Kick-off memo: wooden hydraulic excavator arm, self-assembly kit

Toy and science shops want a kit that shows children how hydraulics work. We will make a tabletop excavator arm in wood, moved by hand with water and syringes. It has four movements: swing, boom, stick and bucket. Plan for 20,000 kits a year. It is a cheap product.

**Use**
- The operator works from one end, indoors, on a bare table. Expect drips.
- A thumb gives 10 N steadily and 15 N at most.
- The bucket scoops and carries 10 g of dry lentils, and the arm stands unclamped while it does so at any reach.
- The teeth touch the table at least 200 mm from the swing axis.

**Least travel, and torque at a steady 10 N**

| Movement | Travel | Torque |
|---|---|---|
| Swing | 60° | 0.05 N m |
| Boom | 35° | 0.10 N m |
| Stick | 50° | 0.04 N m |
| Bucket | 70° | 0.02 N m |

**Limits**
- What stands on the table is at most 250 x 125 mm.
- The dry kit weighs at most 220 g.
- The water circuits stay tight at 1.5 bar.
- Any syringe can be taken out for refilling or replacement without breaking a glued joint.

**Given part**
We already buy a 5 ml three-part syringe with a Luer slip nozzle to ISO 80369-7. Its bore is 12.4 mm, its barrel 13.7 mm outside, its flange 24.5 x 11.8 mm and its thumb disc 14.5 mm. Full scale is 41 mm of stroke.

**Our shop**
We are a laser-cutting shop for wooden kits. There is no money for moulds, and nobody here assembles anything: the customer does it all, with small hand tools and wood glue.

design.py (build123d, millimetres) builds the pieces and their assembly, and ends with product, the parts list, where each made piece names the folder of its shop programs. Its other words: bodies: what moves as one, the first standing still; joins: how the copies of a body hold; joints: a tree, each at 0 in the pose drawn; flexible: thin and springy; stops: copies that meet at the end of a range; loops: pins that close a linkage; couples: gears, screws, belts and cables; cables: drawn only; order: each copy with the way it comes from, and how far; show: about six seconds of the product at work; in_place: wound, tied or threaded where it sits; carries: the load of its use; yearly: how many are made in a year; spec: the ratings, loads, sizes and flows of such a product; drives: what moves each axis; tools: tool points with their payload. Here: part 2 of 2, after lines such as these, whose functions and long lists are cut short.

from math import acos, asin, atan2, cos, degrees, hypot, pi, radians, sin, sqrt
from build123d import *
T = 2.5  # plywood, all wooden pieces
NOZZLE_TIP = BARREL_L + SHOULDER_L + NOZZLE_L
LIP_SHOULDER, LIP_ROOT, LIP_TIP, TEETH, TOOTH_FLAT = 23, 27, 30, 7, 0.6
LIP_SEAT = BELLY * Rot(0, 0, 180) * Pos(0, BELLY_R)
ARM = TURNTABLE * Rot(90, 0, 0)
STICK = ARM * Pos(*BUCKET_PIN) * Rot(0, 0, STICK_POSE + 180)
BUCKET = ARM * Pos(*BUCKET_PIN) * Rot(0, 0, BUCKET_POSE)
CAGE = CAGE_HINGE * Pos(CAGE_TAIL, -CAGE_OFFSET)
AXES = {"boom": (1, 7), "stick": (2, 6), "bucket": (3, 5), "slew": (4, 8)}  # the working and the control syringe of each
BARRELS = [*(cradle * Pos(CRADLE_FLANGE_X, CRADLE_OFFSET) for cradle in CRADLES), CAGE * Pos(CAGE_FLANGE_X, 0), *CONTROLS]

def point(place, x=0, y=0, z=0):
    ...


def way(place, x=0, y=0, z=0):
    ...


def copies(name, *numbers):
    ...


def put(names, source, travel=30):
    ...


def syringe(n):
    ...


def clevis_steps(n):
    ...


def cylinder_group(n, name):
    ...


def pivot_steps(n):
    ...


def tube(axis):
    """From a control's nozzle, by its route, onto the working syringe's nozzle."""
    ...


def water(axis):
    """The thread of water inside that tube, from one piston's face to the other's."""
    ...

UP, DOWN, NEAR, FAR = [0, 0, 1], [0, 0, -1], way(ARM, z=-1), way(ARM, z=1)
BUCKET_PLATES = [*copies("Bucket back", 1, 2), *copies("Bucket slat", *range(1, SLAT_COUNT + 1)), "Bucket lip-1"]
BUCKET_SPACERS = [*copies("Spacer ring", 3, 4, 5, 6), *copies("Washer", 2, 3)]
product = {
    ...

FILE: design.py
    # Rated: a thumb's 10 N on the shortest lever of the range. Peak: 15 N on the longest, or 12 N of suction on the stick.
    "drives": [{"joint": axis, "by": syringe(AXES[axis][0])[:2], "rated": rated, "peak": peak, "speed": speed}
               for axis, rated, peak, speed in (("slew", 0.13, 0.36, 40), ("boom", 0.34, 0.79, 25), ("stick", 0.19, 0.4, 35), ("bucket", 0.07, 0.27, 60))],
    "tools": [{"on": "Bucket lip-1", "at": point(BUCKET * LIP_SEAT, LIP_TIP, T / 2), "payload_kg": 0.01}],
    # No electrics. The supply is a hand on each control plunger: 10 N on the 12.4 bore is 0.83 bar.
    # Four closed circuits of water in soft PVC tube 3 x 5, from left to right: bucket, stick, boom, slew.
    "cables": [*map(tube, AXES), *map(water, AXES)],
    # Each circuit is filled on the bench. A control and its tube draw water from a cup and are bled, nozzle up, to their mark before
    # the box is closed; the tube goes onto its ram while that is pushed home, and only then is the ram drawn out and pinned.
    # To refill, the lid is pulled off and the ram's clevis unpinned.
    "order": [
        {"put": ["Base plate-1"]},
        put(copies("Front foot", 1, 2), DOWN, 10),
        put(copies("Box wall", 1, 2, 3), [0, -1, 0], 35),
        put("Ballast-1", UP, 15),
        {"group": "controls", "steps": [{"put": ["Barrel wall-1"]}, *[put(syringe(n), [0, -1, 0], 60) for n in range(5, 9)]]},
        put("@controls", UP, 35),
        put("Box lid-1", UP, 10),
        {"group": "turntable", "steps": [
            {"put": ["Slew disc-1"]}, put("Thrust disc-1", DOWN, 10), put("Crank screw-1", DOWN, 40), put("Lock nut-7", UP, 40),
            put("Column foot-1", UP, 10), put(copies("Small screw", 5, 6), UP, 15)]},
        put("@turntable", UP, 20),
        put("Slew screw-1", DOWN, 20), put("Washer-1", UP, 15), put("Lock nut-10", UP, 15),
        put("Cage boss-1", UP, 10), put("Cage screw-1", DOWN, 15), put("Lock nut-11", UP, 15), put("Cage plate-1", UP, 10),
        {"group": "slew cylinder", "steps": [{"put": syringe(4)}, put("Cage wall-1", way(CAGE, x=-1), 70), *clevis_steps(4)]},
        put("@slew cylinder", UP, 40),
        put("Cage plate-2", UP, 10), {"put": copies("Cable tie", 1, 2), "in_place": "tied"}, put("Lock nut-8", UP, 30),
        {"group": "column", "steps": [{"put": ["Column web-1"]}, put(copies("Column side", 1, 2), way(ARM, x=1), 20)]},
        put("@column", UP, 15),
        cylinder_group(1, "boom cylinder"),
        {"group": "boom", "steps": [  # threaded onto the screw one after another
            {"put": ["Link strip-1"]}, put("Pivot screw-3", NEAR, 40), put("Boom sleeve-1", FAR, 40), put("@boom cylinder", FAR, 40),
            put("Boom sleeve-2", FAR, 25), put("Link strip-2", FAR, 20), put("Lock nut-3", FAR, 15)]},
        put("@boom", way(ARM, x=1), 40),
        put(copies("Spacer ring", 1, 2), way(ARM, x=-1), 15),
        *pivot_steps(1),
        cylinder_group(2, "stick cylinder"),
        put("@stick cylinder", UP, 30),
        *pivot_steps(2),
        cylinder_group(3, "bucket cylinder"),
        put("@bucket cylinder", way(ARM, x=1), 30),
        {"group": "stick side", "steps": [{"put": ["Link strip-3"]}, put("Pivot screw-5", NEAR, 40), put("Stick sleeve-1", FAR, 40)]},
        put("@stick side", NEAR, 40),
        put("Stick sleeve-2", FAR, 25), put("Link strip-4", FAR, 20), put("Lock nut-5", FAR, 15),
        *pivot_steps(4),
        {"group": "bucket", "steps": [
            {"put": ["Bucket back-2"]}, {"put": copies("Bucket ear", 1, 2), "path": [way(BUCKET, x=T + 1), way(BUCKET, y=20)]},
            put("Bucket back-1", way(BUCKET, y=-1), 20), put("Bucket stop-1", way(BUCKET, y=1), 15),
            put("Bucket side-2", FAR, 15), *[put(name, NEAR, 35) for name in BUCKET_PLATES[2:]], put("Bucket side-1", NEAR, 15)]},
        put("@bucket", way(STICK, x=-1), 30),
        *[put(name, way(BUCKET, x=-1), 15) for name in BUCKET_SPACERS],
        *pivot_steps(6),
        put("Ear screw-1", FAR, 25), put("Lock nut-9", NEAR, 15),
    ],
    "show": [
        {"move": {"slew": -8, "boom": 11, "stick": 36, "bucket": 22}, "seconds": 1.2},
        {"move": {"slew": -10, "boom": -6, "stick": 36, "bucket": 22}, "seconds": 0.8},
        {"move": {"slew": -12, "boom": 3, "stick": 8, "bucket": -52}, "seconds": 1.3},
        {"move": {"slew": -72, "boom": 12, "stick": 12, "bucket": -52}, "seconds": 1.6},
        {"move": {"slew": -72, "boom": 12, "stick": 44, "bucket": 22}, "seconds": 1.2},
        {"move": {"slew": 0, "boom": 0, "stick": 0, "bucket": 0}, "seconds": 1.8},
    ],
    "carries": [{"on": ["Bucket lip-1"], "newtons": 0.1}],
    "spec": {
        "grams": 211,  # with 1 g of grease
        "work": [{"drive": f"{axis} control", "by": "finger", "out": axis, "travel": travel, "newtons": torque}
                 for axis, travel, torque in (("slew", 60, 50), ("boom", 35, 100), ("stick", 50, 40), ("bucket", 70, 20))],
        "flows": [{"of": "water", "bar": 1.5, "in": point(BARRELS[control - 1], 1 - NOZZLE_TIP), "out": point(BARRELS[ram - 1], 1 - NOZZLE_TIP), "bore": 1.5}
                  for ram, control in AXES.values()],
    },
}
